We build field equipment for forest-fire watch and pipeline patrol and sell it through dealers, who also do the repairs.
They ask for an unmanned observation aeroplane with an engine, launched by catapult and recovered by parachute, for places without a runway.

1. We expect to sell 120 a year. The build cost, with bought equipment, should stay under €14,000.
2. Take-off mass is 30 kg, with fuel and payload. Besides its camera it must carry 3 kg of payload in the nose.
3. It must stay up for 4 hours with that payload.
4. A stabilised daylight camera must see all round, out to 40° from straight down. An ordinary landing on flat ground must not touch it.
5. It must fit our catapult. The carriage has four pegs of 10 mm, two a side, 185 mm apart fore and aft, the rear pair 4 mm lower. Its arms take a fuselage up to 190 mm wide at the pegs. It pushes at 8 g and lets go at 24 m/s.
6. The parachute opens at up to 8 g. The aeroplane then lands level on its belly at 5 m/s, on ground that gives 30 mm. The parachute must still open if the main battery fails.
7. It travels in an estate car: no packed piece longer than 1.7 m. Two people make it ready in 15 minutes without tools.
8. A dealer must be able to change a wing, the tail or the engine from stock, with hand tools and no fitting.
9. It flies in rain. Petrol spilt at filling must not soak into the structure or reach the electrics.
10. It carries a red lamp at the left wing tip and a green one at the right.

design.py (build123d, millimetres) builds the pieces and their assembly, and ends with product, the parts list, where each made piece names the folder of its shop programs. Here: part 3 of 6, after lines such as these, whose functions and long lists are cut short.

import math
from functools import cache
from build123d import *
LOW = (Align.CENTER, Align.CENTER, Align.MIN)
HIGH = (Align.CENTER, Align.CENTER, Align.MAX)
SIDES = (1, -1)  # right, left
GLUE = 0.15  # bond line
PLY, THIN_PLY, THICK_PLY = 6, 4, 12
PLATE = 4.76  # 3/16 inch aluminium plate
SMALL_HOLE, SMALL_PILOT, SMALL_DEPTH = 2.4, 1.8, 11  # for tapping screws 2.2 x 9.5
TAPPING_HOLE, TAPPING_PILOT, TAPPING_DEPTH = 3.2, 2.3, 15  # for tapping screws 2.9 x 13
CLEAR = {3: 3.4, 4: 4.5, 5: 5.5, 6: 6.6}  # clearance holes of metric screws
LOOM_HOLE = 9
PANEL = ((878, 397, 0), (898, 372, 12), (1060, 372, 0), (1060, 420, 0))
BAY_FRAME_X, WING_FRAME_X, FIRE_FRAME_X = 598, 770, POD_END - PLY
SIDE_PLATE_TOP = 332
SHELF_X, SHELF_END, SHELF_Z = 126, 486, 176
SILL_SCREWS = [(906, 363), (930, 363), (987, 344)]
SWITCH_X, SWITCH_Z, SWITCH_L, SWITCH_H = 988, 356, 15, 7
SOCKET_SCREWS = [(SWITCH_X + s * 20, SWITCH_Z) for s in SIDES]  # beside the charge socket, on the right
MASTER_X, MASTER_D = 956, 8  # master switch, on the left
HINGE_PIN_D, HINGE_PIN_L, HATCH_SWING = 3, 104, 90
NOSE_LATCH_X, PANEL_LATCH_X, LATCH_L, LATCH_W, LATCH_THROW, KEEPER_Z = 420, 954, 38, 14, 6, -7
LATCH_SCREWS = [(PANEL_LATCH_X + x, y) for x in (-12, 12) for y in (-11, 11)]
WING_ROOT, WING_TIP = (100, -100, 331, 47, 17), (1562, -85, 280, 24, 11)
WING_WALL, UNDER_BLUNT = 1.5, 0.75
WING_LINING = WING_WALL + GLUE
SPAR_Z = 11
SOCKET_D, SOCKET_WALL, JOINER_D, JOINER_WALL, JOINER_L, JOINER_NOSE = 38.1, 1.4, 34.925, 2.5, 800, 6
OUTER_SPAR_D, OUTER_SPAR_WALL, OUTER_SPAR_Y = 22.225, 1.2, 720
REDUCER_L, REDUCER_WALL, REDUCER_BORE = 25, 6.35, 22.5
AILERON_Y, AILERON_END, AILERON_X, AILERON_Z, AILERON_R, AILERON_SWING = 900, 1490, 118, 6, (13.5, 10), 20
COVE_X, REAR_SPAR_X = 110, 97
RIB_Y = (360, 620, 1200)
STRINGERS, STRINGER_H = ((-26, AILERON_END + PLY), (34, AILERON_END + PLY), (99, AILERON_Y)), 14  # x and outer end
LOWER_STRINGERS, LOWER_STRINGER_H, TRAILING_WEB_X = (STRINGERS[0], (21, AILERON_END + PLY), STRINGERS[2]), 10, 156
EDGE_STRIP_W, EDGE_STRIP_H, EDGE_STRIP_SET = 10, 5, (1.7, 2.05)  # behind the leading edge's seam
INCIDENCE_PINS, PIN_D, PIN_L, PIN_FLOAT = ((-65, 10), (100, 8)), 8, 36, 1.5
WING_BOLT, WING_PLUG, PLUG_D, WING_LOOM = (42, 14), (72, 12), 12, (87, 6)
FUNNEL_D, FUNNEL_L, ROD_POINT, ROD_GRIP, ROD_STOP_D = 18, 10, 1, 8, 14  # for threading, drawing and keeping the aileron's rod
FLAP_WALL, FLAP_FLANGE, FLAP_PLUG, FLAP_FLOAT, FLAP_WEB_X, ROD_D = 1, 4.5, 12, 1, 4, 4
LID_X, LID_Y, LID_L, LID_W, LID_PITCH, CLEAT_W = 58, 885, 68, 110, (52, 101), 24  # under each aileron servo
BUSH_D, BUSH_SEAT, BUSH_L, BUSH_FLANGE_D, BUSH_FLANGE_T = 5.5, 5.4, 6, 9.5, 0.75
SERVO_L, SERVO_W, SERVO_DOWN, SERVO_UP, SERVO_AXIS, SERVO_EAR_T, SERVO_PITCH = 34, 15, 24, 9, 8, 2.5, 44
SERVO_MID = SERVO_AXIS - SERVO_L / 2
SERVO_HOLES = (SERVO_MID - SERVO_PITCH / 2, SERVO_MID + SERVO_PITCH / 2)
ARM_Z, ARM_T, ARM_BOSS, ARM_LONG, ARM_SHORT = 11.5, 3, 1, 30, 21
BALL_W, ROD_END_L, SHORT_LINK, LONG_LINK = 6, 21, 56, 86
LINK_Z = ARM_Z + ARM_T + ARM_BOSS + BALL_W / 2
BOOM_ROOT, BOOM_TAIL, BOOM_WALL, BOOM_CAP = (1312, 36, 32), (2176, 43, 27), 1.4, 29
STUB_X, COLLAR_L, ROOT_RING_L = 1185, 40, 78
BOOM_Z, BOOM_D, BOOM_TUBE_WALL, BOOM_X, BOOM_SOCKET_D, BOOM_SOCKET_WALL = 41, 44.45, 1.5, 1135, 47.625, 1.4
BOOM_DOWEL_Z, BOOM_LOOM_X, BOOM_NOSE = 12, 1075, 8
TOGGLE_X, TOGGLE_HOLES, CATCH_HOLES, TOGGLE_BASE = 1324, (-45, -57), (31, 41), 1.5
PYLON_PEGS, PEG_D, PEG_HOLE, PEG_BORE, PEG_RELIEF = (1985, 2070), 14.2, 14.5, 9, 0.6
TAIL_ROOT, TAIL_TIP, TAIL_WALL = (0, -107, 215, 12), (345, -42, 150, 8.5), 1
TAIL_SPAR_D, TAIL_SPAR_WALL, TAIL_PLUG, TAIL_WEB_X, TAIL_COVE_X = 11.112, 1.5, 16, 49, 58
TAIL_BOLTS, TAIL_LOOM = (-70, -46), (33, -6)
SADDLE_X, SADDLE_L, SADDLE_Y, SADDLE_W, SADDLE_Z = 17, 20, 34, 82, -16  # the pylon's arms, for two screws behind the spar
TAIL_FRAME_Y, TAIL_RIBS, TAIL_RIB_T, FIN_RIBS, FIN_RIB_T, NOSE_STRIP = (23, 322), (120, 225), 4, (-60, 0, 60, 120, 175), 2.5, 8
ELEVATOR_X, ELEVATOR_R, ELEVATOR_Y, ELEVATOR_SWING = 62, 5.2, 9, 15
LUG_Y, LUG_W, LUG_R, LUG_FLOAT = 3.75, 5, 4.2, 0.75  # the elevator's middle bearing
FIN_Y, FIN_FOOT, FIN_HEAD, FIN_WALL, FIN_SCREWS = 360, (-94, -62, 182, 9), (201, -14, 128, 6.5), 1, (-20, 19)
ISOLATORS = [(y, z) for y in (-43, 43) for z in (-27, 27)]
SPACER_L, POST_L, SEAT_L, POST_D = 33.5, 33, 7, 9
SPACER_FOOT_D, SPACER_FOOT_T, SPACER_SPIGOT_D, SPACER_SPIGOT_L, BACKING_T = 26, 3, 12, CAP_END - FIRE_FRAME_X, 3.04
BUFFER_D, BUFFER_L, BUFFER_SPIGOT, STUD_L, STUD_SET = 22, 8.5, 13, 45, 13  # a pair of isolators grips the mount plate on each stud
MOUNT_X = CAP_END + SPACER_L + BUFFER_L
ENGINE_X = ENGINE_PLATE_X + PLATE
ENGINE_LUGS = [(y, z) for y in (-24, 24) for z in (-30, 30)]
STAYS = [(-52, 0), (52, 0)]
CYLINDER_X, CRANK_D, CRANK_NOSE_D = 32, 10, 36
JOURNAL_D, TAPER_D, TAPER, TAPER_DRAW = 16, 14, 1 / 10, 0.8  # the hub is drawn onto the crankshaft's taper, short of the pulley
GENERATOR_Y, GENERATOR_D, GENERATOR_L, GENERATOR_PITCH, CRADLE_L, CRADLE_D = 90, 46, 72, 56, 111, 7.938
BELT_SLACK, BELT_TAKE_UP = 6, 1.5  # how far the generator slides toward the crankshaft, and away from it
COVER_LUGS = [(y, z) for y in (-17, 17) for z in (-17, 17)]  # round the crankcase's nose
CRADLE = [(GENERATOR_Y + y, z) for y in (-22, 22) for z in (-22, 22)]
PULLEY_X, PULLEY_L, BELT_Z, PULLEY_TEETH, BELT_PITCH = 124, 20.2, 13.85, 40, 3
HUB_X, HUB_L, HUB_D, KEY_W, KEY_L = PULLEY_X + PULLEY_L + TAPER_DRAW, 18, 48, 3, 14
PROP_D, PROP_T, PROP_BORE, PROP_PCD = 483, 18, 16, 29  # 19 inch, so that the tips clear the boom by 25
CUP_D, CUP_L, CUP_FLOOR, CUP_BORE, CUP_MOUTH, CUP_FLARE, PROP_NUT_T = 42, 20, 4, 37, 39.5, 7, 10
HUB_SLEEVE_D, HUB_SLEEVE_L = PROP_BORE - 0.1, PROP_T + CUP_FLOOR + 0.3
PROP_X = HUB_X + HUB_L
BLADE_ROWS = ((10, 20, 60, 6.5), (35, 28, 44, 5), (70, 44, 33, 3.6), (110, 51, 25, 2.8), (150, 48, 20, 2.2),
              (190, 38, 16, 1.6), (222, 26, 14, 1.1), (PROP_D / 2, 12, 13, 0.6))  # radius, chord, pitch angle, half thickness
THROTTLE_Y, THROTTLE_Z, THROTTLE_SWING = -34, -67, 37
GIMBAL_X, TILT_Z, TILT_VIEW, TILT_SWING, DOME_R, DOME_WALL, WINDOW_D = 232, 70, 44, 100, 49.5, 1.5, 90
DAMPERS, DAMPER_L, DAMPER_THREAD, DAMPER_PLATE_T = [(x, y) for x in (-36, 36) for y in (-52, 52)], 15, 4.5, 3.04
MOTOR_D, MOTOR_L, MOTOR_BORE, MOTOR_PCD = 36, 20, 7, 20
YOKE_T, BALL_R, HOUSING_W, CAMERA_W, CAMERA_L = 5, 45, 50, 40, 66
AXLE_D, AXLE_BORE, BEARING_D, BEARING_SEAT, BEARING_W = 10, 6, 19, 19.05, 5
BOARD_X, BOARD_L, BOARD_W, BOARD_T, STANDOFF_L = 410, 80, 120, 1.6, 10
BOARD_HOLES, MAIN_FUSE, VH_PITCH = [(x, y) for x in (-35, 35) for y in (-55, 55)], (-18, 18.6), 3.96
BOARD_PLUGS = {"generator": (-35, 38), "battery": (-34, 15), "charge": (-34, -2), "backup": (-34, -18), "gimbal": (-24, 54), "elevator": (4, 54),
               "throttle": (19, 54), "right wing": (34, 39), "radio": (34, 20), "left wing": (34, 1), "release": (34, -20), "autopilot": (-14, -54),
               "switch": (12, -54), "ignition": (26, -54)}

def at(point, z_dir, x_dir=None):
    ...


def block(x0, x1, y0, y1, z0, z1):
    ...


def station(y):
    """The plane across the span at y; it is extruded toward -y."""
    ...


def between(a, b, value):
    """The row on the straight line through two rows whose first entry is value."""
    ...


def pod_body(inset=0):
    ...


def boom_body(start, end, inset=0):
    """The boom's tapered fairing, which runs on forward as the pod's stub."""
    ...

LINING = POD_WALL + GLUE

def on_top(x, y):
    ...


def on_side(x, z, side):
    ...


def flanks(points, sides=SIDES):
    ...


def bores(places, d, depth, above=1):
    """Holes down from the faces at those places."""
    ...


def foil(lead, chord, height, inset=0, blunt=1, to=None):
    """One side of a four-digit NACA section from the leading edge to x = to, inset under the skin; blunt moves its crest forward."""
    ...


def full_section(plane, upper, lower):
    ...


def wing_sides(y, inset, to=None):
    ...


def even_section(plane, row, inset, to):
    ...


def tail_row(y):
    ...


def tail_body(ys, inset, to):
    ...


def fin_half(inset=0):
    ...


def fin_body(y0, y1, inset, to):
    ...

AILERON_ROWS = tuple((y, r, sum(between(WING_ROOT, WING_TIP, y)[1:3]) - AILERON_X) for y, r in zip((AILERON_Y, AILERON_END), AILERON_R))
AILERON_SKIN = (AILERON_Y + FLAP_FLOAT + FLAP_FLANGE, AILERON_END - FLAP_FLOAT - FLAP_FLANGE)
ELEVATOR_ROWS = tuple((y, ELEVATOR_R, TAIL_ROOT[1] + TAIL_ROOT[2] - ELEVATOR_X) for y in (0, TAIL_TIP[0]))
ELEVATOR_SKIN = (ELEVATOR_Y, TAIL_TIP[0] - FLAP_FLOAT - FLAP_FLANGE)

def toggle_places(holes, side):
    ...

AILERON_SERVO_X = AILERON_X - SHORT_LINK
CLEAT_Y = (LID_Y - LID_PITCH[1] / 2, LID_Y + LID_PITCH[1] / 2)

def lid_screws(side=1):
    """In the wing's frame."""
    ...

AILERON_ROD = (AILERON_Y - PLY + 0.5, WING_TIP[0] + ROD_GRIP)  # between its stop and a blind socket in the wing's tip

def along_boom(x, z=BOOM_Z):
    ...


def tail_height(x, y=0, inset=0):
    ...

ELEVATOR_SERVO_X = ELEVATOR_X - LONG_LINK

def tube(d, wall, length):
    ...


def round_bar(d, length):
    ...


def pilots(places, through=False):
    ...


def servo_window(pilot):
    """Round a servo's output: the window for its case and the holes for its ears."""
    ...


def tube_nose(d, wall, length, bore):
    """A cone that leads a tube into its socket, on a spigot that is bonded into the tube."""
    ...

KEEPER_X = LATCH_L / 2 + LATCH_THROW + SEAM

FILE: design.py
def make_panel_sill():
    with BuildPart() as sill:
        add([block(PANEL[1][0], FIRE_FRAME_X - GLUE, s * 70, s * 90, SIDE_PLATE_TOP + 5, 400) for s in SIDES])
        add(block(FIRE_FRAME_X - 18, FIRE_FRAME_X - GLUE, -80, 80, PANEL[1][1], 400))
        add(on_top(PANEL_LATCH_X, 0) * block(KEEPER_X, KEEPER_X + 24, -30, 30, KEEPER_Z, 10))
        add(pod_body(LINING), mode=Mode.INTERSECT)
        with BuildSketch(station(100)):
            with Locations((SWITCH_X, SWITCH_Z)):
                Rectangle(SWITCH_L + 0.2, SWITCH_H + 0.2)
        extrude(amount=200, mode=Mode.SUBTRACT)
        add(bores([on_side(MASTER_X, SWITCH_Z, -1)], MASTER_D + 0.2, 20), mode=Mode.SUBTRACT)
        add(pilots(flanks(SILL_SCREWS) + flanks(SOCKET_SCREWS, [1])), mode=Mode.SUBTRACT)
    return sill.part


def make_hinge_pin():
    return round_bar(HINGE_PIN_D, HINGE_PIN_L)


# ---------------------------------------------------------------- Wing: spars and ribs


def stringer_top(x, y, under=False):
    """How far a stringer reaches from the chord, up or under."""
    return min(wing_sides(y, WING_WALL + 0.05, x + s * THIN_PLY / 2)[under][-1][1] for s in SIDES)


def web_middle(y):
    return (stringer_top(TRAILING_WEB_X, y) - stringer_top(TRAILING_WEB_X, y, True)) / 2


def edge_strip_x(y):
    """The front of the leading edge's strip."""
    return between(*[(row[0], row[1] + back) for row, back in zip((WING_ROOT, WING_TIP), EDGE_STRIP_SET)], y)[1]

def wing_rib(y, thickness, holes, lighten=(), to=None, servo=False):
    """The rib whose inboard face lies at y; drawn flat, its own y upward."""
    upper, lower = wing_sides(y + thickness, WING_LINING, to)
    _, lead, chord, above, below = between(WING_ROOT, WING_TIP, y)
    with BuildPart() as rib:
        with BuildSketch():
            add(full_section(Plane.XY, upper, lower))
            with Locations((0, SPAR_Z)):
                Circle((SOCKET_D if y < AILERON_Y else OUTER_SPAR_D) / 2 + 0.1, mode=Mode.SUBTRACT)
            for x, z, d in holes:
                with Locations((x, z)):
                    Circle(d / 2, mode=Mode.SUBTRACT)
            for x0, x1 in lighten:
                far = max(x0, x1, key=abs)
                top, bottom = foil(lead, chord, above, 7, 1, far)[-1][1], 6 - foil(lead, chord, below, 0, UNDER_BLUNT, far)[-1][1]
                with Locations(((x0 + x1) / 2, (top + bottom) / 2)):
                    RectangleRounded(x1 - x0, top - bottom, 6, mode=Mode.SUBTRACT)
            with Locations(*[(x, stringer_top(x, y + thickness / 2) - STRINGER_H / 2 - 0.1) for x, end in STRINGERS if y < end]):
                Rectangle(THIN_PLY + 0.2, STRINGER_H, align=(Align.CENTER, Align.MIN), mode=Mode.SUBTRACT)
            with Locations(*[(x, LOWER_STRINGER_H / 2 + 0.1 - stringer_top(x, y + thickness / 2, True)) for x, end in LOWER_STRINGERS if y < end]):
                Rectangle(THIN_PLY + 0.2, LOWER_STRINGER_H, align=(Align.CENTER, Align.MAX), mode=Mode.SUBTRACT)
            if y < AILERON_Y:
                with Locations((TRAILING_WEB_X, web_middle(y + thickness / 2) - 0.1)):
                    Rectangle(THIN_PLY + 0.2, above, align=(Align.CENTER, Align.MIN), mode=Mode.SUBTRACT)
            with Locations((edge_strip_x(y + thickness) + EDGE_STRIP_W + 0.05, 0)):
                Rectangle(2 * EDGE_STRIP_W, EDGE_STRIP_H + 0.2, align=(Align.MAX, Align.CENTER), mode=Mode.SUBTRACT)
            if servo:
                with Locations((AILERON_SERVO_X, AILERON_Z)):
                    add(servo_window(CLEAR[3]), mode=Mode.SUBTRACT)
        extrude(amount=thickness / 2, both=True)
    return rib.part


TEE_NUT_D = 6.5
RIB_WINDOWS = ((-66, -34), (42, 91))
RIBS = ((WING_ROOT[0], THICK_PLY), (RIB_Y[0], THIN_PLY), (RIB_Y[1], THIN_PLY), (AILERON_Y - PLY, PLY), (RIB_Y[2], THIN_PLY), (AILERON_END, PLY))  # y, thickness
HINGE_RIB_HOLES = [(AILERON_X, AILERON_Z, ROD_D + 0.1), (*WING_LOOM, 6)]


def make_root_rib():
    return wing_rib(*RIBS[0], [*[(*p, PIN_D + 0.1) for p in INCIDENCE_PINS], (*WING_BOLT, TEE_NUT_D), (*WING_PLUG, PLUG_D + 0.2)])


def make_inner_rib():
    return wing_rib(*RIBS[1], [], RIB_WINDOWS)


def make_middle_rib():
    return wing_rib(*RIBS[2], [], RIB_WINDOWS)


def make_servo_rib():
    return wing_rib(*RIBS[3], HINGE_RIB_HOLES, [(-62, -34)], servo=True)


def make_outer_rib():
    return wing_rib(*RIBS[4], [(*WING_LOOM, 6)], [(-58, -34), (42, 72)], to=REAR_SPAR_X - 0.1)


def make_tip_rib():
    return wing_rib(*RIBS[5], HINGE_RIB_HOLES, [(-54, -34), (42, 66)])


def stringer_edge(x, end, under):
    return [(y, stringer_top(x, y, under)) for y in (WING_ROOT[0] + (end - WING_ROOT[0]) * k / 6 for k in range(7))]


def stringer(x, end, under=False):
    """Holds a skin against buckling, under load and in the sun's heat. It is halved into the ribs, and so spaces and squares them."""
    top, height = stringer_edge(x, end, under), LOWER_STRINGER_H if under else STRINGER_H
    with BuildPart() as strip:
        with BuildSketch():
            Polygon(*[(y, z - height) for y, z in top], *top[::-1], align=None)
            for y, thickness in RIBS:
                with Locations((y + thickness / 2, stringer_top(x, y + thickness / 2, under) - height / 2)):
                    Rectangle(thickness + 0.2, height, align=(Align.CENTER, Align.MAX), mode=Mode.SUBTRACT)
            if under:
                mirror(about=Plane.XZ, mode=Mode.REPLACE)
        extrude(amount=THIN_PLY / 2, both=True)
    return strip.part


def make_front_stringer():
    return stringer(*STRINGERS[0])


def make_middle_stringer():
    return stringer(*STRINGERS[1])


def make_rear_stringer():
    return stringer(*STRINGERS[2])


def make_lower_front_stringer():
    return stringer(*LOWER_STRINGERS[0], True)


def make_lower_middle_stringer():
    return stringer(*LOWER_STRINGERS[1], True)


def make_lower_rear_stringer():
    return stringer(*LOWER_STRINGERS[2], True)


def make_trailing_web():
    """Holds both skins inboard of the aileron; halved into the ribs from above."""
    top, bottom = (stringer_edge(TRAILING_WEB_X, AILERON_Y, under) for under in (False, True))
    with BuildPart() as web:
        with BuildSketch():
            Polygon(*[(y, -z) for y, z in bottom], *top[::-1], align=None)
            for y, thickness in RIBS[:4]:
                with Locations((y + thickness / 2, web_middle(y + thickness / 2))):
                    Rectangle(thickness + 0.2, WING_ROOT[3], align=(Align.CENTER, Align.MAX), mode=Mode.SUBTRACT)
        extrude(amount=THIN_PLY / 2, both=True)
    return web.part


def make_edge_strip():
    with BuildPart() as strip:
        Box(AILERON_END + PLY - WING_ROOT[0] - 1, EDGE_STRIP_W, EDGE_STRIP_H, align=(Align.MIN, Align.CENTER, Align.CENTER))
    return strip.part


def make_rear_spar():
    ends = [(y, *(side[-1][1] for side in wing_sides(y, WING_WALL, REAR_SPAR_X + THIN_PLY))) for y in (AILERON_Y + 0.1, AILERON_END - 0.1)]
    with BuildPart() as spar:
        with BuildSketch():
            Polygon(*[(y, -below) for y, _, below in ends], *[(y, above) for y, above, _ in ends[::-1]], align=None)
        extrude(amount=THIN_PLY / 2, both=True)
    return spar.part


def make_lid_cleat():
    """Bonded to the lower skin across one end of the servo's opening."""
    screws = [Pos(0, -CLEAT_Y[0], 0) * place for place in lid_screws()[:2]]
    with BuildPart() as cleat:
        add(block(LID_X - LID_L / 2, LID_X + LID_L / 2, -CLEAT_W / 2, CLEAT_W / 2, -20, -5))
        add(bores(screws, 7, SMALL_DEPTH))
        extrude(full_section(station(CLEAT_W), *wing_sides(CLEAT_Y[0], WING_WALL + 0.1)), amount=2 * CLEAT_W, mode=Mode.INTERSECT)
        add(bores(screws, SMALL_PILOT, SMALL_DEPTH + 1), mode=Mode.SUBTRACT)
    return cleat.part


def flap_web(rows, skin):
    edge = []
    for y in (skin[0] + FLAP_PLUG + GLUE, skin[1] - FLAP_PLUG - GLUE):
        _, radius, chord = between(*rows, y)
        wedge = math.asin(radius / chord)
        edge.append((y, (radius - FLAP_WALL - (FLAP_WEB_X + THIN_PLY) * math.sin(wedge)) / math.cos(wedge)))
    with BuildPart() as web:
        with BuildSketch():
            Polygon(*[(y, -z) for y, z in edge], *edge[::-1], align=None)
        extrude(amount=THIN_PLY)
    return web.part


def make_aileron_web():
    return flap_web(AILERON_ROWS, AILERON_SKIN)


def make_inner_spar():
    return tube(SOCKET_D, SOCKET_WALL, AILERON_Y - WING_ROOT[0])


def make_outer_spar():
    return tube(OUTER_SPAR_D, OUTER_SPAR_WALL, AILERON_END + PLY - OUTER_SPAR_Y)


def make_spar_reducer():
    return tube(JOINER_D, (JOINER_D - REDUCER_BORE) / 2, REDUCER_L)


def make_joiner_stop():
    return tube(JOINER_D + 0.1, 10, THIN_PLY)


def make_aileron_rod():
    """It lies dry in the wing's ribs, and the aileron's bushes turn on it. With the wing's tip off, it is drawn out by its end."""
    with BuildPart() as rod:
        Cylinder(ROD_D / 2, AILERON_ROD[1] - AILERON_ROD[0], align=LOW)
        chamfer(rod.edges().filter_by(GeomType.CIRCLE), ROD_POINT)
    return rod.part


def make_rod_stop():
    return round_bar(ROD_STOP_D, THIN_PLY)


# ---------------------------------------------------------------- Boom and tail: structure

BOOM_END = BOOM_TAIL[0] - 4
DOWEL_D, DOWEL_L = 4, 24
BOOM_LOOM = at((0, BOOM_SOCKET_D / 2, BOOM_LOOM_X - FIRE_FRAME_X), (0, 1, 0))


def make_boom_socket():
    with BuildPart() as socket:
        add(tube(BOOM_SOCKET_D, BOOM_SOCKET_WALL, BOOM_ROOT[0] - FIRE_FRAME_X))
        add(bores([BOOM_LOOM], LOOM_HOLE, 8), mode=Mode.SUBTRACT)
    return socket.part


def make_boom_nose():
    """Carries the plug of the elevator's lead, which mates as the boom goes home."""
    with BuildPart() as nose:
        add(tube_nose(BOOM_D, BOOM_TUBE_WALL, BOOM_NOSE, PLUG_D + 0.2))
        add(bores([Location((0, 0, -4), (180, 0, 0))], BOOM_D - 10, 0, 10), mode=Mode.SUBTRACT)
    return nose.part


def make_socket_floor():
    """Closes the boom's socket, and carries the plug's mate."""
    d = BOOM_SOCKET_D - 2 * (BOOM_SOCKET_WALL + GLUE)
    with BuildPart() as floor:
        Cylinder(d / 2, 12, align=HIGH)
        chamfer(floor.edges().sort_by(Axis.Z)[0], 1)
        Hole(PLUG_D / 2 + 0.1)
    return floor.part


def boom_tube_holes():
    return [at((0, BOOM_D / 2, x - BOOM_X), (0, 1, 0)) for x in PYLON_PEGS]


def make_boom_tube():
    with BuildPart() as boom:
        add(tube(BOOM_D, BOOM_TUBE_WALL, BOOM_END - BOOM_X))
        add(bores(boom_tube_holes(), PEG_HOLE, 8), mode=Mode.SUBTRACT)
    return boom.part


def boom_ring(start, end, inset, bore, screws, dowel):
    with BuildPart() as ring:
        add(boom_body(start, end, inset))
        add(bores([along_boom(end)], bore + 2 * GLUE, 100), mode=Mode.SUBTRACT)
        add(bores([along_boom(BOOM_ROOT[0], BOOM_DOWEL_Z)], dowel, DOWEL_L / 2 + 2, DOWEL_L / 2), mode=Mode.SUBTRACT)
        add(bores([place for s in SIDES for place in toggle_places(screws, s)], SMALL_PILOT, 10), mode=Mode.SUBTRACT)
    return ring.part


def make_socket_collar():
    with BuildPart() as collar:
        add(boom_ring(BOOM_ROOT[0] - COLLAR_L, BOOM_ROOT[0], LINING, BOOM_SOCKET_D, CATCH_HOLES, DOWEL_D + 0.2))
        add(block(0, 2000, -12, 12, BOOM_Z, 100), mode=Mode.SUBTRACT)
    return collar.part


def make_boom_root_ring():
    return boom_ring(BOOM_ROOT[0], BOOM_ROOT[0] + ROOT_RING_L, BOOM_WALL + GLUE, BOOM_D, TOGGLE_HOLES, DOWEL_D + 0.1)


ELEVATOR_SERVO = at((ELEVATOR_SERVO_X, -LINK_Z, 0), (0, 1, 0), (1, 0, 0))
TAIL_RIB_Y = -LINK_Z + SERVO_EAR_T
TAIL_LINING = TAIL_WALL + GLUE


def saddle_inserts():
    """In the tailplane's frame; z points down."""
    return [Location((SADDLE_X, s * SADDLE_Y, 0.3 - tail_height(SADDLE_X, SADDLE_Y, TAIL_LINING)), (180, 0, 0)) for s in SIDES]


def make_tail_centre_rib():
    """A beam of full depth beside the servo's arm, and a cross-beam round the spar for the saddle's screws."""
    with BuildPart() as rib:
        add(tail_body((-SADDLE_W / 2, 0, SADDLE_W / 2), TAIL_LINING, TAIL_WEB_X - GLUE))
        add([block(x0, x1, s * TAIL_RIB_Y, -s * SADDLE_W, -20, 20) for s in SIDES for x0, x1 in ((-200, -7), (SADDLE_X + 9, 100))], mode=Mode.SUBTRACT)
        add(block(TAIL_BOLTS[1] + 6, -8, TAIL_RIB_Y + 7, 3.5, -20, 20), mode=Mode.SUBTRACT)
        ears = [ELEVATOR_SERVO * Pos(x, 0, SERVO_EAR_T) for x in SERVO_HOLES]
        add(bores(ears, 8, 0, TAPPING_DEPTH - SERVO_EAR_T))
        extrude(ELEVATOR_SERVO * servo_window(TAPPING_PILOT), amount=SERVO_UP + 3, mode=Mode.SUBTRACT)
        add(bores(ears, TAPPING_PILOT, 0, TAPPING_DEPTH - SERVO_EAR_T) + bores([ELEVATOR_SERVO], 7, 0, 40), mode=Mode.SUBTRACT)
        add(bores([at((0, 0, 0), (0, 1, 0))], TAIL_SPAR_D + 0.2, SADDLE_W, SADDLE_W), mode=Mode.SUBTRACT)
        for toward, d in (((0, -1, 0), 7), ((0, 0, -1), LOOM_HOLE)):  # an elbow for the servo's lead
            add(bores([at((*TAIL_LOOM, 0), toward)], d, 2, 20), mode=Mode.SUBTRACT)
        add(bores([Pos(x, 0, 0) for x in TAIL_BOLTS], CLEAR[4], 20, 20) + bores(saddle_inserts(), 5, 12), mode=Mode.SUBTRACT)
    return rib.part


def make_tail_frame():
    """Two ribs on a strip that backs the leading edge's seam."""
    ys = (TAIL_FRAME_Y[0] - 1, *[y + d for y in TAIL_RIBS for d in (0, TAIL_RIB_T)], TAIL_FRAME_Y[1] + 1)
    with BuildPart() as frame:
        add(tail_body(TAIL_FRAME_Y, TAIL_LINING, TAIL_WEB_X - GLUE))
        with BuildSketch() as bays:
            for y0, y1 in zip(ys[::2], ys[1::2]):
                Polygon((tail_row(y0)[1] + NOSE_STRIP, y0), (TAIL_COVE_X, y0), (TAIL_COVE_X, y1), (tail_row(y1)[1] + NOSE_STRIP, y1), align=None)
            fillet([v for v in bays.vertices() if v.X < 0 and ys[0] + 1 < v.Y < ys[-1] - 1], NOSE_STRIP)
        extrude(amount=20, both=True, mode=Mode.SUBTRACT)
        add(bores([at((0, 0, 0), (0, 1, 0))], TAIL_SPAR_D + 0.2, 0, TAIL_TIP[0]), mode=Mode.SUBTRACT)
    return frame.part


FIN = Pos(0, FIN_Y, 0) * Rot(90, 0, 0)
FIN_INSERT_Y, TAIL_FLANGE_Y = TAIL_TIP[0] + 5, TAIL_TIP[0] + 0.1


def make_tail_tip_rib():
    with BuildPart() as rib:
        add(tail_body((TAIL_FLANGE_Y, FIN_Y - 2), 0, TAIL_TIP[1] + TAIL_TIP[2] - 4))
        add(tail_body((TAIL_TIP[0] - TAIL_PLUG, TAIL_FLANGE_Y + 1), TAIL_WALL + GLUE, TAIL_WEB_X - GLUE))
        add(FIN * fin_body(-20, 20, -0.25, TAIL_TIP[1] + TAIL_TIP[2]), mode=Mode.SUBTRACT)
        inboard = lambda x, y: [at((x, y, 0), (0, -1, 0))]
        add(bores(inboard(0, TAIL_TIP[0]), TAIL_SPAR_D + 0.2, 0, 30) + bores(inboard(ELEVATOR_X, TAIL_FLANGE_Y), BUSH_SEAT, BUSH_L + 1.5), mode=Mode.SUBTRACT)
        for x in FIN_SCREWS:  # for heat-set inserts
            add(bores(inboard(x, FIN_INSERT_Y), 4, 15, 10), mode=Mode.SUBTRACT)
    return rib.part


def make_tail_spar():
    return tube(TAIL_SPAR_D, TAIL_SPAR_WALL, 2 * TAIL_TIP[0] - 1)


def make_tail_web():
    edge = [(y, tail_height(TAIL_WEB_X + THIN_PLY, y, TAIL_WALL)) for y in (TAIL_TIP[0] * k / 4 for k in range(-4, 5))]
    with BuildPart() as web:
        with BuildSketch():
            Polygon(*[(y, -z) for y, z in edge], *edge[::-1], align=None)
        extrude(amount=THIN_PLY)
    return web.part


def make_elevator_lug():
    """About the elevator's hinge; its foot is bonded to the web."""
    foot = TAIL_WEB_X + THIN_PLY + GLUE - ELEVATOR_X
    with BuildPart() as lug:
        with BuildSketch(station(LUG_Y)):
            Circle(LUG_R)
            Rectangle(-foot, 2 * LUG_R, align=(Align.MAX, Align.CENTER))
            Circle(ROD_D / 2 + 0.15, mode=Mode.SUBTRACT)
        extrude(amount=LUG_W / 2, both=True)
        with Locations((foot, LUG_Y, 0)):
            Box(3, 30, 2 * LUG_R, align=(Align.MIN, Align.CENTER, Align.CENTER))
    return lug.part


def make_elevator_web():
    return flap_web(ELEVATOR_ROWS, ELEVATOR_SKIN)


def make_elevator_rod():
    return round_bar(ROD_D, 2 * (TAIL_TIP[0] + BUSH_L))


def make_fin_core():
    """A pad for the screws, a spar, ribs, and a strip that backs the leading edge's seam."""
    foot, head = (between(FIN_FOOT, FIN_HEAD, y)[:2] for y in (FIN_FOOT[0] + 14, FIN_HEAD[0] - 14))
    with BuildPart() as core:
        with BuildSketch():
            with Locations((sum(FIN_SCREWS) / 2, 0)):
                RectangleRounded(FIN_SCREWS[1] - FIN_SCREWS[0] + 18, 24, 6)
            Polygon((-14, foot[0]), (-9, foot[0]), (27, head[0]), (22, head[0]), align=None)
            Polygon((foot[1], foot[0]), (foot[1] + NOSE_STRIP, foot[0]), (head[1] + NOSE_STRIP, head[0]), (head[1], head[0]), align=None)
            with Locations(*[(88, y) for y in FIN_RIBS]):
                Rectangle(160, FIN_RIB_T, align=(Align.MAX, Align.CENTER))
        extrude(amount=20)
        add(fin_half(FIN_WALL + GLUE), mode=Mode.INTERSECT)
        mirror(about=Plane.XY)
        add(bores([Pos(x, 0, 0) for x in FIN_SCREWS], CLEAR[3], 20, 20), mode=Mode.SUBTRACT)
    return core.part


# ---------------------------------------------------------------- Engine frame and propeller hub

THROTTLE_SERVO = Location((THROTTLE_Y + SHORT_LINK, THROTTLE_Z, 0), 180)
GENERATOR_SCREWS = [(GENERATOR_Y, s * GENERATOR_PITCH / 2) for s in SIDES]  # outside the pulley and the belt
PROP_SCREWS = [(PROP_PCD / 2 * math.cos(a), PROP_PCD / 2 * math.sin(a)) for a in (math.pi * (k + 0.5) / 2 for k in range(4))]


def make_mount_plate():
    with BuildPart() as plate:
        with BuildSketch() as outline:
            Polygon((-54, 38), (-61, 6), (-61, -6), (-54, -38), (2, -38), (2, -81), (60, -81), (60, -44), (54, -38), (61, -6), (61, 6), (54, 38), align=None)
            fillet(outline.vertices(), 7)
            RectangleRounded(76, 36, 10, mode=Mode.SUBTRACT)
            with Locations(*ISOLATORS):
                Circle(BUFFER_SPIGOT / 2 + 0.1, mode=Mode.SUBTRACT)
            with Locations(*ENGINE_LUGS, *STAYS):
                Circle(CLEAR[5] / 2, mode=Mode.SUBTRACT)
            with Locations(THROTTLE_SERVO):
                add(servo_window(3), mode=Mode.SUBTRACT)  # M3
        extrude(amount=PLATE)
    return plate.part


def make_engine_plate():
    with BuildPart() as plate:
        with BuildSketch() as outline:
            Polygon((-29, 38), (-60, 12), (-60, -22), (-31, -38), (31, -38), (58, -29), (GENERATOR_Y + 29, -29), (GENERATOR_Y + 29, 29),
                    (58, 29), (29, 38), (16, 38), (12, 12), (-12, 12), (-16, 38), align=None)
            fillet(outline.vertices(), 5)
            with Locations((GENERATOR_Y, 0)):
                Circle(19, mode=Mode.SUBTRACT)
            with Locations(*ENGINE_LUGS):
                Circle(CLEAR[5] / 2, mode=Mode.SUBTRACT)
            with Locations(*STAYS):
                Circle(2.5, mode=Mode.SUBTRACT)  # M5
            with Locations(*CRADLE):
                Circle(CLEAR[4] / 2, mode=Mode.SUBTRACT)
        extrude(amount=PLATE)
    return plate.part


def make_generator_plate():
    """Screwed to the crankcase's nose and to the four posts, which it braces."""
    slide, shift = BELT_SLACK + BELT_TAKE_UP, (BELT_TAKE_UP - BELT_SLACK) / 2
    with BuildPart() as plate:
        with BuildSketch():
            with Locations((GENERATOR_Y / 2, 0)):
                RectangleRounded(GENERATOR_Y + 58, 58, 7)
            with Locations((GENERATOR_Y + shift, 0)):
                RectangleRounded(slide + 16, GENERATOR_PITCH + 16, 6)
            Circle(CRANK_NOSE_D / 2 + 0.15, mode=Mode.SUBTRACT)
            with Locations((42, 0)):
                RectangleRounded(30, 40, 8, mode=Mode.SUBTRACT)
            with Locations(*CRADLE, *COVER_LUGS):
                Circle(CLEAR[4] / 2, mode=Mode.SUBTRACT)
            with Locations((GENERATOR_Y + shift, 0)):
                SlotCenterToCenter(slide, 13, mode=Mode.SUBTRACT)
            with Locations(*[(y + shift, z) for y, z in GENERATOR_SCREWS]):
                SlotCenterToCenter(slide, CLEAR[4], mode=Mode.SUBTRACT)  # to fit and tension the belt
        extrude(amount=PLATE)
    return plate.part


EDGE = 0.4  # chamfer of turned pieces


def sleeve(d, bore, length):
    with BuildPart() as part:
        Cylinder(d / 2, length, align=LOW)
        chamfer(part.edges().filter_by(GeomType.CIRCLE), EDGE)
        Hole(bore / 2)
    return part.part


SEAT_D, POST_BORE, SPACER_D, SPACER_THREAD, SPIGOT_THREAD, CRADLE_THREAD = 12, 5.3, 15, 14, 17, 10


def make_engine_post():
    return sleeve(POST_D, POST_BORE, POST_L)


def make_post_seat():
    return sleeve(SEAT_D, POST_BORE, SEAT_L)


def make_isolator_spacer():
    """Its foot stands on the firewall and its spigot passes through the wood, so that the screw clamps metal on metal."""
    with BuildPart() as spacer:
        Cylinder(SPACER_D / 2, SPACER_L, align=LOW)
        Cylinder(SPACER_FOOT_D / 2, SPACER_FOOT_T, align=LOW)
        Cylinder(SPACER_SPIGOT_D / 2, SPACER_SPIGOT_L, align=HIGH)
        chamfer([spacer.edges().sort_by(Axis.Z)[k] for k in (0, -1)], EDGE)
        Hole(2.5)
        add(bores([Pos(0, 0, SPACER_L)], 6, SPACER_THREAD), mode=Mode.SUBTRACT)  # M6
        add(bores([Location((0, 0, -SPACER_SPIGOT_L), (180, 0, 0))], 6, SPIGOT_THREAD), mode=Mode.SUBTRACT)
    return spacer.part


def make_backing_plate():
    """Ties the four spacers' spigots together, and spreads their pull over the fire frame."""
    y, z = ISOLATORS[-1]
    with BuildPart() as plate:
        with BuildSketch():
            RectangleRounded(2 * y + 22, 2 * z + 18, 8)
            RectangleRounded(2 * y - 24, 2 * z - 24, 8, mode=Mode.SUBTRACT)
            with Locations(*ISOLATORS):
                Circle(CLEAR[6] / 2, mode=Mode.SUBTRACT)
        extrude(amount=BACKING_T)
    return plate.part


def make_cradle_post():
    with BuildPart() as post:
        Cylinder(CRADLE_D / 2, CRADLE_L, align=LOW)
        add(bores([Pos(0, 0, CRADLE_L), Rot(180, 0, 0)], 4, CRADLE_THREAD), mode=Mode.SUBTRACT)  # M4
    return post.part


HUB_GROOVES, HUB_GROOVE_W, HUB_GROOVE_D, HUB_THREAD = (4, 11), 3, 42, 15
KEY_SEAT, HUB_BORE, SLEEVE_BORE = CRANK_D / 2, TAPER_D - TAPER * HUB_L, CRANK_D + 0.2
KEYWAY = KEY_SEAT + KEY_W + 0.2


def make_propeller_hub():
    with BuildPart() as hub:
        Cylinder(HUB_D / 2, HUB_L, align=LOW)
        chamfer(hub.edges().filter_by(GeomType.CIRCLE), EDGE)
        with BuildSketch(*[Plane.XY.offset(z) for z in HUB_GROOVES]):
            Circle(HUB_D / 2 + 1)
            Circle(HUB_GROOVE_D / 2, mode=Mode.SUBTRACT)
        extrude(amount=HUB_GROOVE_W, mode=Mode.SUBTRACT)
        Cone(TAPER_D / 2, HUB_BORE / 2, HUB_L, align=LOW, mode=Mode.SUBTRACT)  # the engine's taper, 1:10
        add(block(0, KEYWAY, -KEY_W / 2, KEY_W / 2, 0, HUB_L), mode=Mode.SUBTRACT)  # for a key DIN 6885
        with Locations(*PROP_SCREWS):
            Hole(1.65)
        add(bores([Pos(*p, HUB_L) for p in PROP_SCREWS], 4, HUB_THREAD), mode=Mode.SUBTRACT)  # M4
    return hub.part


def make_hub_sleeve():
    """Centres the propeller, and takes the nut's clamp to the hub past the propeller's boss."""
    return sleeve(HUB_SLEEVE_D, SLEEVE_BORE, HUB_SLEEVE_L)


def make_starter_cup():
    """Clamps the propeller; the starter's hollow rubber cone is pressed into its flared mouth, round the nut."""
    with BuildPart() as cup:
        Cylinder(CUP_D / 2, CUP_L, align=LOW)
        chamfer(cup.edges().filter_by(GeomType.CIRCLE), EDGE)
        add(bores([Pos(0, 0, CUP_L)], CUP_BORE, CUP_L - CUP_FLOOR), mode=Mode.SUBTRACT)
        with Locations((0, 0, CUP_L)):
            Cone(CUP_BORE / 2, CUP_MOUTH / 2, CUP_FLARE, align=HIGH, mode=Mode.SUBTRACT)
        Hole(PROP_BORE / 2)
        with Locations(*PROP_SCREWS):
            Hole(CLEAR[4] / 2)
    return cup.part


# ---------------------------------------------------------------- Camera mount and board

DAMPER_PLATE_Z = SHELF_Z - DAMPER_L - DAMPER_PLATE_T
YOKE_TOP = DAMPER_PLATE_Z - MOTOR_L - TILT_Z
MOTOR_SCREWS = [(MOTOR_PCD / 2 * math.cos(a), MOTOR_PCD / 2 * math.sin(a)) for a in (2 * math.pi * k / 3 for k in range(3))]
TILT_MOTOR = at((0, HOUSING_W / 2 + MOTOR_L, 0), (0, 1, 0), (0, 0, 1))
BEARING_Y, AXLE_L, AXLE_FLANGE_D, AXLE_FLANGE_T = -HOUSING_W / 2 - 2 - BEARING_W, 11.5, 12.5, 1.5
CAMERA_SCREWS = [at((HOUSING_W / 2, 0, z), (1, 0, 0)) for z in (-10, 10)]
ROTOR_SEAT = CAMERA_W / 2 + 2


def make_damper_plate():
    with BuildPart() as plate:
        with BuildSketch():
            RectangleRounded(2 * DAMPERS[-1][0] + 18, 2 * DAMPERS[-1][1] + 18, 9)
            with Locations(*DAMPERS):
                Circle(CLEAR[4] / 2, mode=Mode.SUBTRACT)
            with Locations(*MOTOR_SCREWS):
                Circle(CLEAR[3] / 2, mode=Mode.SUBTRACT)
            Circle(LOOM_HOLE / 2, mode=Mode.SUBTRACT)
            with Locations((0, -38)):
                RectangleRounded(48, 28, 8, mode=Mode.SUBTRACT)
        extrude(amount=DAMPER_PLATE_T)
    return plate.part


def make_camera_yoke():
    inside = (BEARING_Y + BEARING_W + 1, HOUSING_W / 2 + MOTOR_L)
    with BuildPart() as yoke:
        with BuildSketch(station(inside[1] + YOKE_T)):
            Circle(MOTOR_D / 2)
            Rectangle(MOTOR_D, YOKE_TOP, align=(Align.CENTER, Align.MIN))
        extrude(amount=inside[1] + YOKE_T - BEARING_Y)
        with BuildSketch(Plane.YZ):
            with Locations((sum(inside) / 2, YOKE_TOP - YOKE_T)):
                RectangleRounded(inside[1] - inside[0], 150, 6, align=(Align.CENTER, Align.MAX))
        extrude(amount=MOTOR_D, both=True, mode=Mode.SUBTRACT)
        for face in (Pos(0, 0, YOKE_TOP), TILT_MOTOR * Pos(0, 0, YOKE_T)):
            add(bores([face * Pos(*p) for p in MOTOR_SCREWS], CLEAR[3], YOKE_T + 1) + bores([face], LOOM_HOLE, YOKE_T + 1), mode=Mode.SUBTRACT)
        seat = [at((0, BEARING_Y, 0), (0, -1, 0))]
        add(bores(seat, BEARING_SEAT, BEARING_W), mode=Mode.SUBTRACT)  # bearing 6800
        add(bores(seat, BEARING_D - 2.5, BEARING_W + 2), mode=Mode.SUBTRACT)
        add(bores([at((0, BEARING_Y, YOKE_TOP - 16), (0, -1, 0))], 6, 9), mode=Mode.SUBTRACT)
    return yoke.part


def rotor_screws():
    return [TILT_MOTOR * Pos(*p, ROTOR_SEAT - TILT_MOTOR.position.Y) * Rot(180, 0, 0) for p in MOTOR_SCREWS]


def make_camera_housing():
    with BuildPart() as housing:
        Sphere(BALL_R, rotation=(90, 0, 0))
        Box(2 * BALL_R, HOUSING_W, 2 * BALL_R - 10, mode=Mode.INTERSECT)
        add(block(-CAMERA_W / 2 - 0.2, CAMERA_W / 2 + 0.2, -CAMERA_W / 2 - 0.2, CAMERA_W / 2 + 0.2, -CAMERA_L / 2, BALL_R), mode=Mode.SUBTRACT)
        Cylinder(16, BALL_R, align=HIGH, mode=Mode.SUBTRACT)
        add(bores(rotor_screws() + CAMERA_SCREWS, CLEAR[3], 6), mode=Mode.SUBTRACT)
        add(bores(rotor_screws() + CAMERA_SCREWS, 6.2, 0, 60), mode=Mode.SUBTRACT)  # for the heads and the key
        add(bores([at((0, -HOUSING_W / 2, 0), (0, -1, 0))], AXLE_D + 0.1, 8), mode=Mode.SUBTRACT)
    return housing.part


def make_tilt_axle():
    with BuildPart() as axle:
        Cylinder(AXLE_D / 2, AXLE_L, align=LOW)
        chamfer(axle.edges().sort_by(Axis.Z)[-1], EDGE)
        Cylinder(AXLE_FLANGE_D / 2, AXLE_FLANGE_T, align=HIGH)
        Hole(AXLE_BORE / 2)
    return axle.part

def make_power_board():
    with BuildPart() as board:
        with BuildSketch():
            Rectangle(BOARD_L, BOARD_W)
            with Locations(*BOARD_HOLES):
                Circle(1.6, mode=Mode.SUBTRACT)
            with Locations(MAIN_FUSE):  # for its holder's peg
                Circle(1.2, mode=Mode.SUBTRACT)
            with Locations(BOARD_PLUGS["backup"]), GridLocations(0, VH_PITCH, 1, 2):
                Circle(0.85, mode=Mode.SUBTRACT)
        extrude(amount=BOARD_T)
    return board.part


# ---------------------------------------------------------------- Bought: engine, generator, belt and propeller (z aft, y up)

CYLINDER_Y, HEAD_Y, SILENCER_TOP, CARBURETTOR_X = -46, -104, -56, -17.5
CRANK_BORE_X, TAPER_L, CRANK_END = 100, HUB_L - 1, PROP_X + HUB_SLEEVE_L + PROP_NUT_T + 4.5
KEY_X, GENERATOR_SHAFT_X = HUB_X + (TAPER_L - KEY_L) / 2, CRADLE_L - 19.9
LEVER_X = MOUNT_X + PLATE + LINK_Z + BALL_W / 2 - ENGINE_X


def cylinder_plane(y):
    """Across the cylinder, which points to the left."""
    return Plane((y, 0, CYLINDER_X), x_dir=(0, 0, 1), z_dir=(-1, 0, 0))


def make_crankcase():
    with BuildPart() as case:
        with BuildSketch(Plane.XZ):
            Polygon((0, 5), (28, 5), (31, 8), (31, 28), (42, 28), (44, 31), (44, 58), (42.5, 58), (42.5, 60), (43, 72), (41, 72), (40, 88), (25, 106),
                    (CRANK_NOSE_D / 2, 108), (CRANK_NOSE_D / 2, 118), (JOURNAL_D / 2 + 0.05, 118), (JOURNAL_D / 2 + 0.05, CRANK_BORE_X), (0, CRANK_BORE_X),
                    align=None)
        revolve(axis=Axis.Z)
        with Locations(*ENGINE_LUGS):
            Cylinder(6, 34, align=LOW)
        with BuildSketch(cylinder_plane(CYLINDER_Y)):
            RectangleRounded(46, 40, 10)
        extrude(amount=-24)
        bosses = [Pos(*p, CRADLE_L) for p in COVER_LUGS]
        add(bores(bosses, 9, 16, 0))
        add(bores([Pos(*p) * Rot(180, 0, 0) for p in ENGINE_LUGS], 5, 14) + bores(bosses, 4, 9), mode=Mode.SUBTRACT)
    return case.part


def make_crankshaft():
    with BuildPart() as shaft:
        for d, start, end in ((JOURNAL_D, CRANK_BORE_X + 0.1, PULLEY_X), (TAPER_D, PULLEY_X, HUB_X), (CRANK_D, HUB_X, CRANK_END)):
            add(bores([Pos(0, 0, start)], d, 0, end - start))
        with Locations((0, 0, HUB_X)):
            Cone(TAPER_D / 2, (TAPER_D - TAPER * TAPER_L) / 2, TAPER_L, align=LOW)
        add(block(KEY_SEAT, TAPER_D, -KEY_W / 2, KEY_W / 2, KEY_X, KEY_X + KEY_L), mode=Mode.SUBTRACT)
    return shaft.part


def make_cylinder():
    with BuildPart() as barrel:
        with BuildSketch(cylinder_plane(CYLINDER_Y)):
            Circle(23)
        extrude(amount=CYLINDER_Y - HEAD_Y)
        for k in range(12):
            with BuildSketch(cylinder_plane(CYLINDER_Y - 3 - 4.8 * k)):
                RectangleRounded(*((56, 58, 14) if k < 4 else (76, 78, 20)))
            extrude(amount=2.2)
        add(bores([at((-62, SILENCER_TOP, CYLINDER_X + 12), (0, 1, 0))], 16, 0, 42))  # exhaust stub
    return barrel.part


def make_rocker_cover():
    with BuildPart() as cover:
        for y, width, height, radius, depth in ((HEAD_Y, 72, 74, 20, 9), (HEAD_Y - 9, 64, 66, 18, 6), (HEAD_Y - 15, 54, 56, 15, 7)):
            with BuildSketch(cylinder_plane(y)):
                RectangleRounded(width, height, radius)
            extrude(amount=depth)
            fillet(cover.faces().sort_by(Axis.X)[0].edges(), 3)
        with BuildSketch(cylinder_plane(HEAD_Y - 22)):
            with Locations((0, -3)), GridLocations(8, 0, 4, 1):
                SlotOverall(32, 3.5, rotation=90)
            with Locations((0, 18)):
                SlotOverall(28, 3.5)
        extrude(amount=1.5)
    return cover.part


PLUG_AT = (-88, 0, CYLINDER_X + 38)


def make_plug_cap():
    with BuildPart() as cap:
        with Locations(PLUG_AT):
            Cylinder(7, 22, align=LOW)
        fillet(cap.edges().sort_by(Axis.Z)[-1], 4)
        add(bores([at(Vector(PLUG_AT) + Vector(0, 0, 14), (0, -1, 0))], 9, 0, 20))
    return cap.part


def make_silencer():
    with BuildPart() as silencer:
        with BuildSketch(Plane.XY.offset(24)) as outline:
            Polygon((-52, -108), (30, -108), (44, -92), (36, SILENCER_TOP), (-72, SILENCER_TOP), (-76, -98), align=None)
            fillet(outline.vertices(), 5)
        extrude(amount=74)
        fillet(silencer.edges().group_by(Axis.Z)[0] + silencer.edges().group_by(Axis.Z)[-1], 3)
        for x in (48, 78):
            outlet = [at((30, -84, x), (3, -1, 0))]
            add(bores(outlet, 17, 0, 42))
            add(bores([outlet[0] * Pos(0, 0, 42)], 14, 22), mode=Mode.SUBTRACT)
    return silencer.part


def make_carburettor():
    with BuildPart() as body:
        with Locations((THROTTLE_Y - 8, THROTTLE_Z, CARBURETTOR_X)):
            Box(36, 28, 34, align=LOW)
        fillet(body.edges().filter_by(Axis.Z), 4)
        add(bores([at((THROTTLE_Y - 26, THROTTLE_Z, 0), (-1, 0, 0))], 25, 0, 24))  # air filter
        add(bores([at((-54, -29, 10), (0, 1, 0))], 12, 26, 0))  # inlet stub
        add(bores([at((THROTTLE_Y + 4, THROTTLE_Z + 14, -10), (0, 1, 0))], 4, 0, 6))  # fuel nipple
        add(bores([Pos(THROTTLE_Y, THROTTLE_Z, CARBURETTOR_X + 10)], 5.1, 11, 0), mode=Mode.SUBTRACT)
    return body.part


def make_throttle_lever():
    with BuildPart() as lever:
        with BuildSketch(Plane.XY.offset(LEVER_X + ARM_BOSS)):
            with Locations((0, -ARM_SHORT / 2)):
                SlotCenterToCenter(ARM_SHORT, 8, rotation=90)
        extrude(amount=ARM_T)
        add(bores([Pos(0, -ARM_SHORT, LEVER_X)], 5, 0, 2) + bores([Pos(0, 0, CARBURETTOR_X + 9.9)], 5, 13, 0))
        with Locations((0, -ARM_SHORT)):
            Hole(1.5)
    return lever.part


def make_generator_case():
    with BuildPart() as case:
        with Locations((GENERATOR_Y, 0, CRADLE_L)):
            Cylinder(GENERATOR_D / 2, GENERATOR_L, align=HIGH)
        chamfer(case.edges().filter_by(GeomType.CIRCLE), 1.5)
        with BuildSketch(*[Plane.XY.offset(CRADLE_L - z) for z in (12, GENERATOR_L - 10)]):
            with Locations((GENERATOR_Y, 0)):
                Circle(GENERATOR_D)
                Circle(GENERATOR_D / 2 - 1, mode=Mode.SUBTRACT)
        extrude(amount=2, mode=Mode.SUBTRACT)
        with BuildSketch(Plane.XY.offset(CRADLE_L)):
            with Locations((GENERATOR_Y, 0)):
                SlotCenterToCenter(GENERATOR_PITCH, 11, rotation=90)
        extrude(amount=-8)
        add(bores([Pos(GENERATOR_Y, 0, CRADLE_L)], CRANK_D + 0.1, 20) + bores([Pos(*p, CRADLE_L) for p in GENERATOR_SCREWS], 4, 9), mode=Mode.SUBTRACT)
    return case.part


def make_generator_shaft():
    return round_bar(CRANK_D, PULLEY_X + PULLEY_L - GENERATOR_SHAFT_X)


PULLEY_OD, PULLEY_GROOVE, PULLEY_HUB, PULLEY_FLANGE = 37.44, 1.28, 7.5, 1.2


def timing_pulley(bore):
    """HTD 3M, tapped for a set screw."""
    with BuildSketch() as groove:
        Polygon((0.3, 1), (-PULLEY_GROOVE, 0.92), (-PULLEY_GROOVE, -0.92), (0.3, -1), align=None)
        chamfer(groove.vertices().sort_by(Axis.X)[:2], 0.45)
    with BuildPart() as pulley:
        with BuildSketch(Plane.XY.offset(PULLEY_HUB + PULLEY_FLANGE)):
            Circle(PULLEY_OD / 2)
            with PolarLocations(PULLEY_OD / 2, PULLEY_TEETH, 180 / PULLEY_TEETH):
                add(groove.sketch, mode=Mode.SUBTRACT)
        extrude(amount=PULLEY_L - PULLEY_HUB - 2 * PULLEY_FLANGE)
        with Locations((0, 0, PULLEY_HUB), (0, 0, PULLEY_L - PULLEY_FLANGE)):
            Cylinder(21, PULLEY_FLANGE, align=LOW)
        Cylinder(14, PULLEY_HUB, align=LOW)
        Hole(bore / 2)
        add(bores([at((0, 14, PULLEY_HUB / 2), (0, 1, 0))], 5, 10), mode=Mode.SUBTRACT)
    return pulley.part


def make_pulley():
    return timing_pulley(CRANK_D)


def make_crank_pulley():
    return timing_pulley(TAPER_D)


def make_belt():
    radius = PULLEY_TEETH * BELT_PITCH / (2 * math.pi)
    half_turn = math.pi * radius

    def along(s, h):  # s along the pitch line, clockwise from the top of the engine's pulley; h outside it
        far, s = divmod(s, GENERATOR_Y + half_turn)
        turn = max(s - GENERATOR_Y, 0) / radius
        x, y = min(s, GENERATOR_Y) + (radius + h) * math.sin(turn), (radius + h) * math.cos(turn)
        return (GENERATOR_Y - x, -y) if far else (x, y)

    tooth = ((-0.95, -0.4), (-0.4, -1.5), (0.4, -1.5), (0.95, -0.4))
    teeth = round(2 * (GENERATOR_Y + half_turn) / BELT_PITCH)
    with BuildPart() as belt:
        with BuildSketch():
            with Locations((GENERATOR_Y / 2, 0)):
                SlotCenterToCenter(GENERATOR_Y, 2 * radius + 1.6)
            Polygon(*[along((k + 0.5) * BELT_PITCH + u, h + 0.03) for k in range(teeth) for u, h in tooth][::-1], align=None, mode=Mode.SUBTRACT)
        extrude(amount=4.5, both=True)
    return belt.part


def make_propeller():
    with BuildPart() as blade:
        loft([even_section(Plane((r, 0, PROP_T / 2), z_dir=(1, 0, 0), x_dir=(0, math.cos(math.radians(pitch)), math.sin(math.radians(pitch)))),
                           (0, -0.42 * chord, chord, half), 0, 0.55 * chord) for r, chord, pitch, half in BLADE_ROWS])
    with BuildPart() as prop:
        Cylinder(19, PROP_T, align=LOW)
        with PolarLocations(0, 2):
            add(blade.part)
        add(bores([Pos(0, 0, PROP_T), Rot(180, 0, 0)], HUB_D + 2, 0, 20), mode=Mode.SUBTRACT)
        Hole(PROP_BORE / 2)
        with Locations(*PROP_SCREWS):
            Hole(CLEAR[4] / 2)
    return prop.part


def make_key():
    with BuildPart() as key:
        Box(KEY_L, KEY_W, KEY_W, align=LOW)
        chamfer(key.edges(), 0.2)
    return key.part


def make_isolator():
    """One of a pair; their sleeves meet in the plate, and their end washers keep it if the rubber should tear."""
    with BuildPart() as half:
        Cylinder(BUFFER_D / 2, BUFFER_L, align=LOW)
        chamfer(half.edges().sort_by(Axis.Z)[-1], 0.8)
        Cylinder(BUFFER_SPIGOT / 2, PLATE / 2, align=HIGH)
        Hole(3.1)
    return half.part


def make_camera_damper():
    with BuildPart() as mount:
        Cylinder(7.5, DAMPER_L, align=LOW)
        add(bores([Pos(0, 0, DAMPER_L), Rot(180, 0, 0)], 4, DAMPER_THREAD), mode=Mode.SUBTRACT)
    return mount.part


# ---------------------------------------------------------------- Bought: servos and links

SPLINE_D, SPLINE_TOP = 5.9, ARM_Z + ARM_T - 1


def make_servo_case():
    with BuildPart() as case:
        with Locations((SERVO_MID, 0, -SERVO_DOWN)):
            Box(SERVO_L, SERVO_W, SERVO_DOWN + SERVO_UP, align=LOW)
        fillet(case.edges().filter_by(Axis.Z), 1)
        with BuildSketch():
            with Locations((SERVO_MID, 0)):
                RectangleRounded(SERVO_PITCH + 7, SERVO_W, 1.5)
            with Locations(*[(x, 0) for x in SERVO_HOLES]):
                Circle(TAPPING_HOLE / 2, mode=Mode.SUBTRACT)
        extrude(amount=SERVO_EAR_T)
        add(bores([Pos(0, 0, SERVO_UP)], 12, 0, 1.2))
        add(bores([Pos(0, 0, SERVO_UP)], SPLINE_D + 0.1, 4, 2), mode=Mode.SUBTRACT)
    return case.part


def make_servo_output():
    with BuildPart() as output:
        add(bores([Pos(0, 0, SPLINE_TOP)], SPLINE_D, SPLINE_TOP - SERVO_UP + 3.9, 0))
        with Locations((0, 0, SPLINE_TOP - 1.5)), PolarLocations(SPLINE_D / 2, 25):
            Box(0.5, 0.3, 3, mode=Mode.SUBTRACT)
        add(bores([Pos(0, 0, SPLINE_TOP)], 3, 6.5), mode=Mode.SUBTRACT)
    return output.part


def make_servo_arm():
    with BuildPart() as arm:
        with BuildSketch(Plane.XY.offset(ARM_Z)):
            Circle(5)
            with Locations((ARM_LONG, 0)):
                Circle(3.6)
            make_hull()
        extrude(amount=ARM_T)
        holes = [Pos(x, 0, ARM_Z + ARM_T + ARM_BOSS) for x in (ARM_SHORT, ARM_LONG)]
        add(bores(holes, 5, 2, 0) + bores([Pos(0, 0, ARM_Z)], 10, 1, 1))
        add(bores(holes, 3, 6) + bores([Pos(0, 0, SPLINE_TOP)], SPLINE_D, 5, 0) + bores([Pos(0, 0, ARM_Z)], 3.2, 0, 5), mode=Mode.SUBTRACT)
    return arm.part


ROD_BALL_D, ROD_THREAD = 7.94, 10


def make_rod_end():
    """Its bore runs along y, its shank along -z."""
    with BuildPart() as body:
        Cylinder(6, 4.5, rotation=(90, 0, 0))
        fillet(body.edges().filter_by(GeomType.CIRCLE), 0.675)
        end = Location((0, 0, -ROD_END_L), (180, 0, 0))
        add(bores([end], 6.5, ROD_END_L - 5, 0))
        with BuildSketch(Plane.XY.offset(-ROD_END_L)):
            RegularPolygon(3.5, 6, major_radius=False)
        extrude(amount=3)
        add(bores([end], 3, ROD_THREAD), mode=Mode.SUBTRACT)
        add(bores([at((0, s * 2.25, 0), (0, s, 0)) for s in SIDES], 9.16, 0.225), mode=Mode.SUBTRACT)
        Sphere(ROD_BALL_D / 2 + 0.03, mode=Mode.SUBTRACT)
    return body.part


def make_rod_end_ball():
    with BuildPart() as ball:
        Sphere(ROD_BALL_D / 2)
        Box(ROD_BALL_D, BALL_W, ROD_BALL_D, mode=Mode.INTERSECT)
        Cylinder(1.5, BALL_W, rotation=(90, 0, 0), mode=Mode.SUBTRACT)
    return ball.part


def make_hinge_bush():
    with BuildPart() as bush:
        Cylinder(BUSH_D / 2, BUSH_L - BUSH_FLANGE_T, align=HIGH)
        Cylinder(BUSH_FLANGE_D / 2, BUSH_FLANGE_T, align=LOW)
        Hole(ROD_D / 2 + 0.03)
    return bush.part


# ---------------------------------------------------------------- Bought: latches, plugs, camera and electrics


def box(length, width, height, radius=3):
    with BuildPart() as part:
        with BuildSketch():
            RectangleRounded(length, width, radius)
        extrude(amount=height)
        chamfer(part.edges().group_by(Axis.Z)[-1], radius / 3)
    return part.part


THUMB_L, BOLT_W, BOLT_T = 12, 8, 4


def make_latch_body():
    with BuildPart() as body:
        with BuildSketch():
            RectangleRounded(LATCH_L, LATCH_W, 2)
        extrude(amount=-LINING - 0.5)
        add(block(-22, 22, -14, 14, KEEPER_Z, -LINING - 0.3))
        add(block(-22, 22, -LATCH_W / 2, LATCH_W / 2, KEEPER_Z - BOLT_T - 2, KEEPER_Z))
        add(block(-20, 23, -BOLT_W / 2 - 0.1, BOLT_W / 2 + 0.1, KEEPER_Z - BOLT_T - 0.2, KEEPER_Z), mode=Mode.SUBTRACT)
        add(block(-THUMB_L / 2 - LATCH_THROW, THUMB_L / 2, -BOLT_W / 2 - 0.1, BOLT_W / 2 + 0.1, KEEPER_Z - 1, 1), mode=Mode.SUBTRACT)
        screws = [Pos(x - PANEL_LATCH_X, y, 0) for x, y in LATCH_SCREWS]
        add(bores(screws, 5.5, SMALL_DEPTH, KEEPER_Z))
        add(pilots(screws), mode=Mode.SUBTRACT)
    return body.part
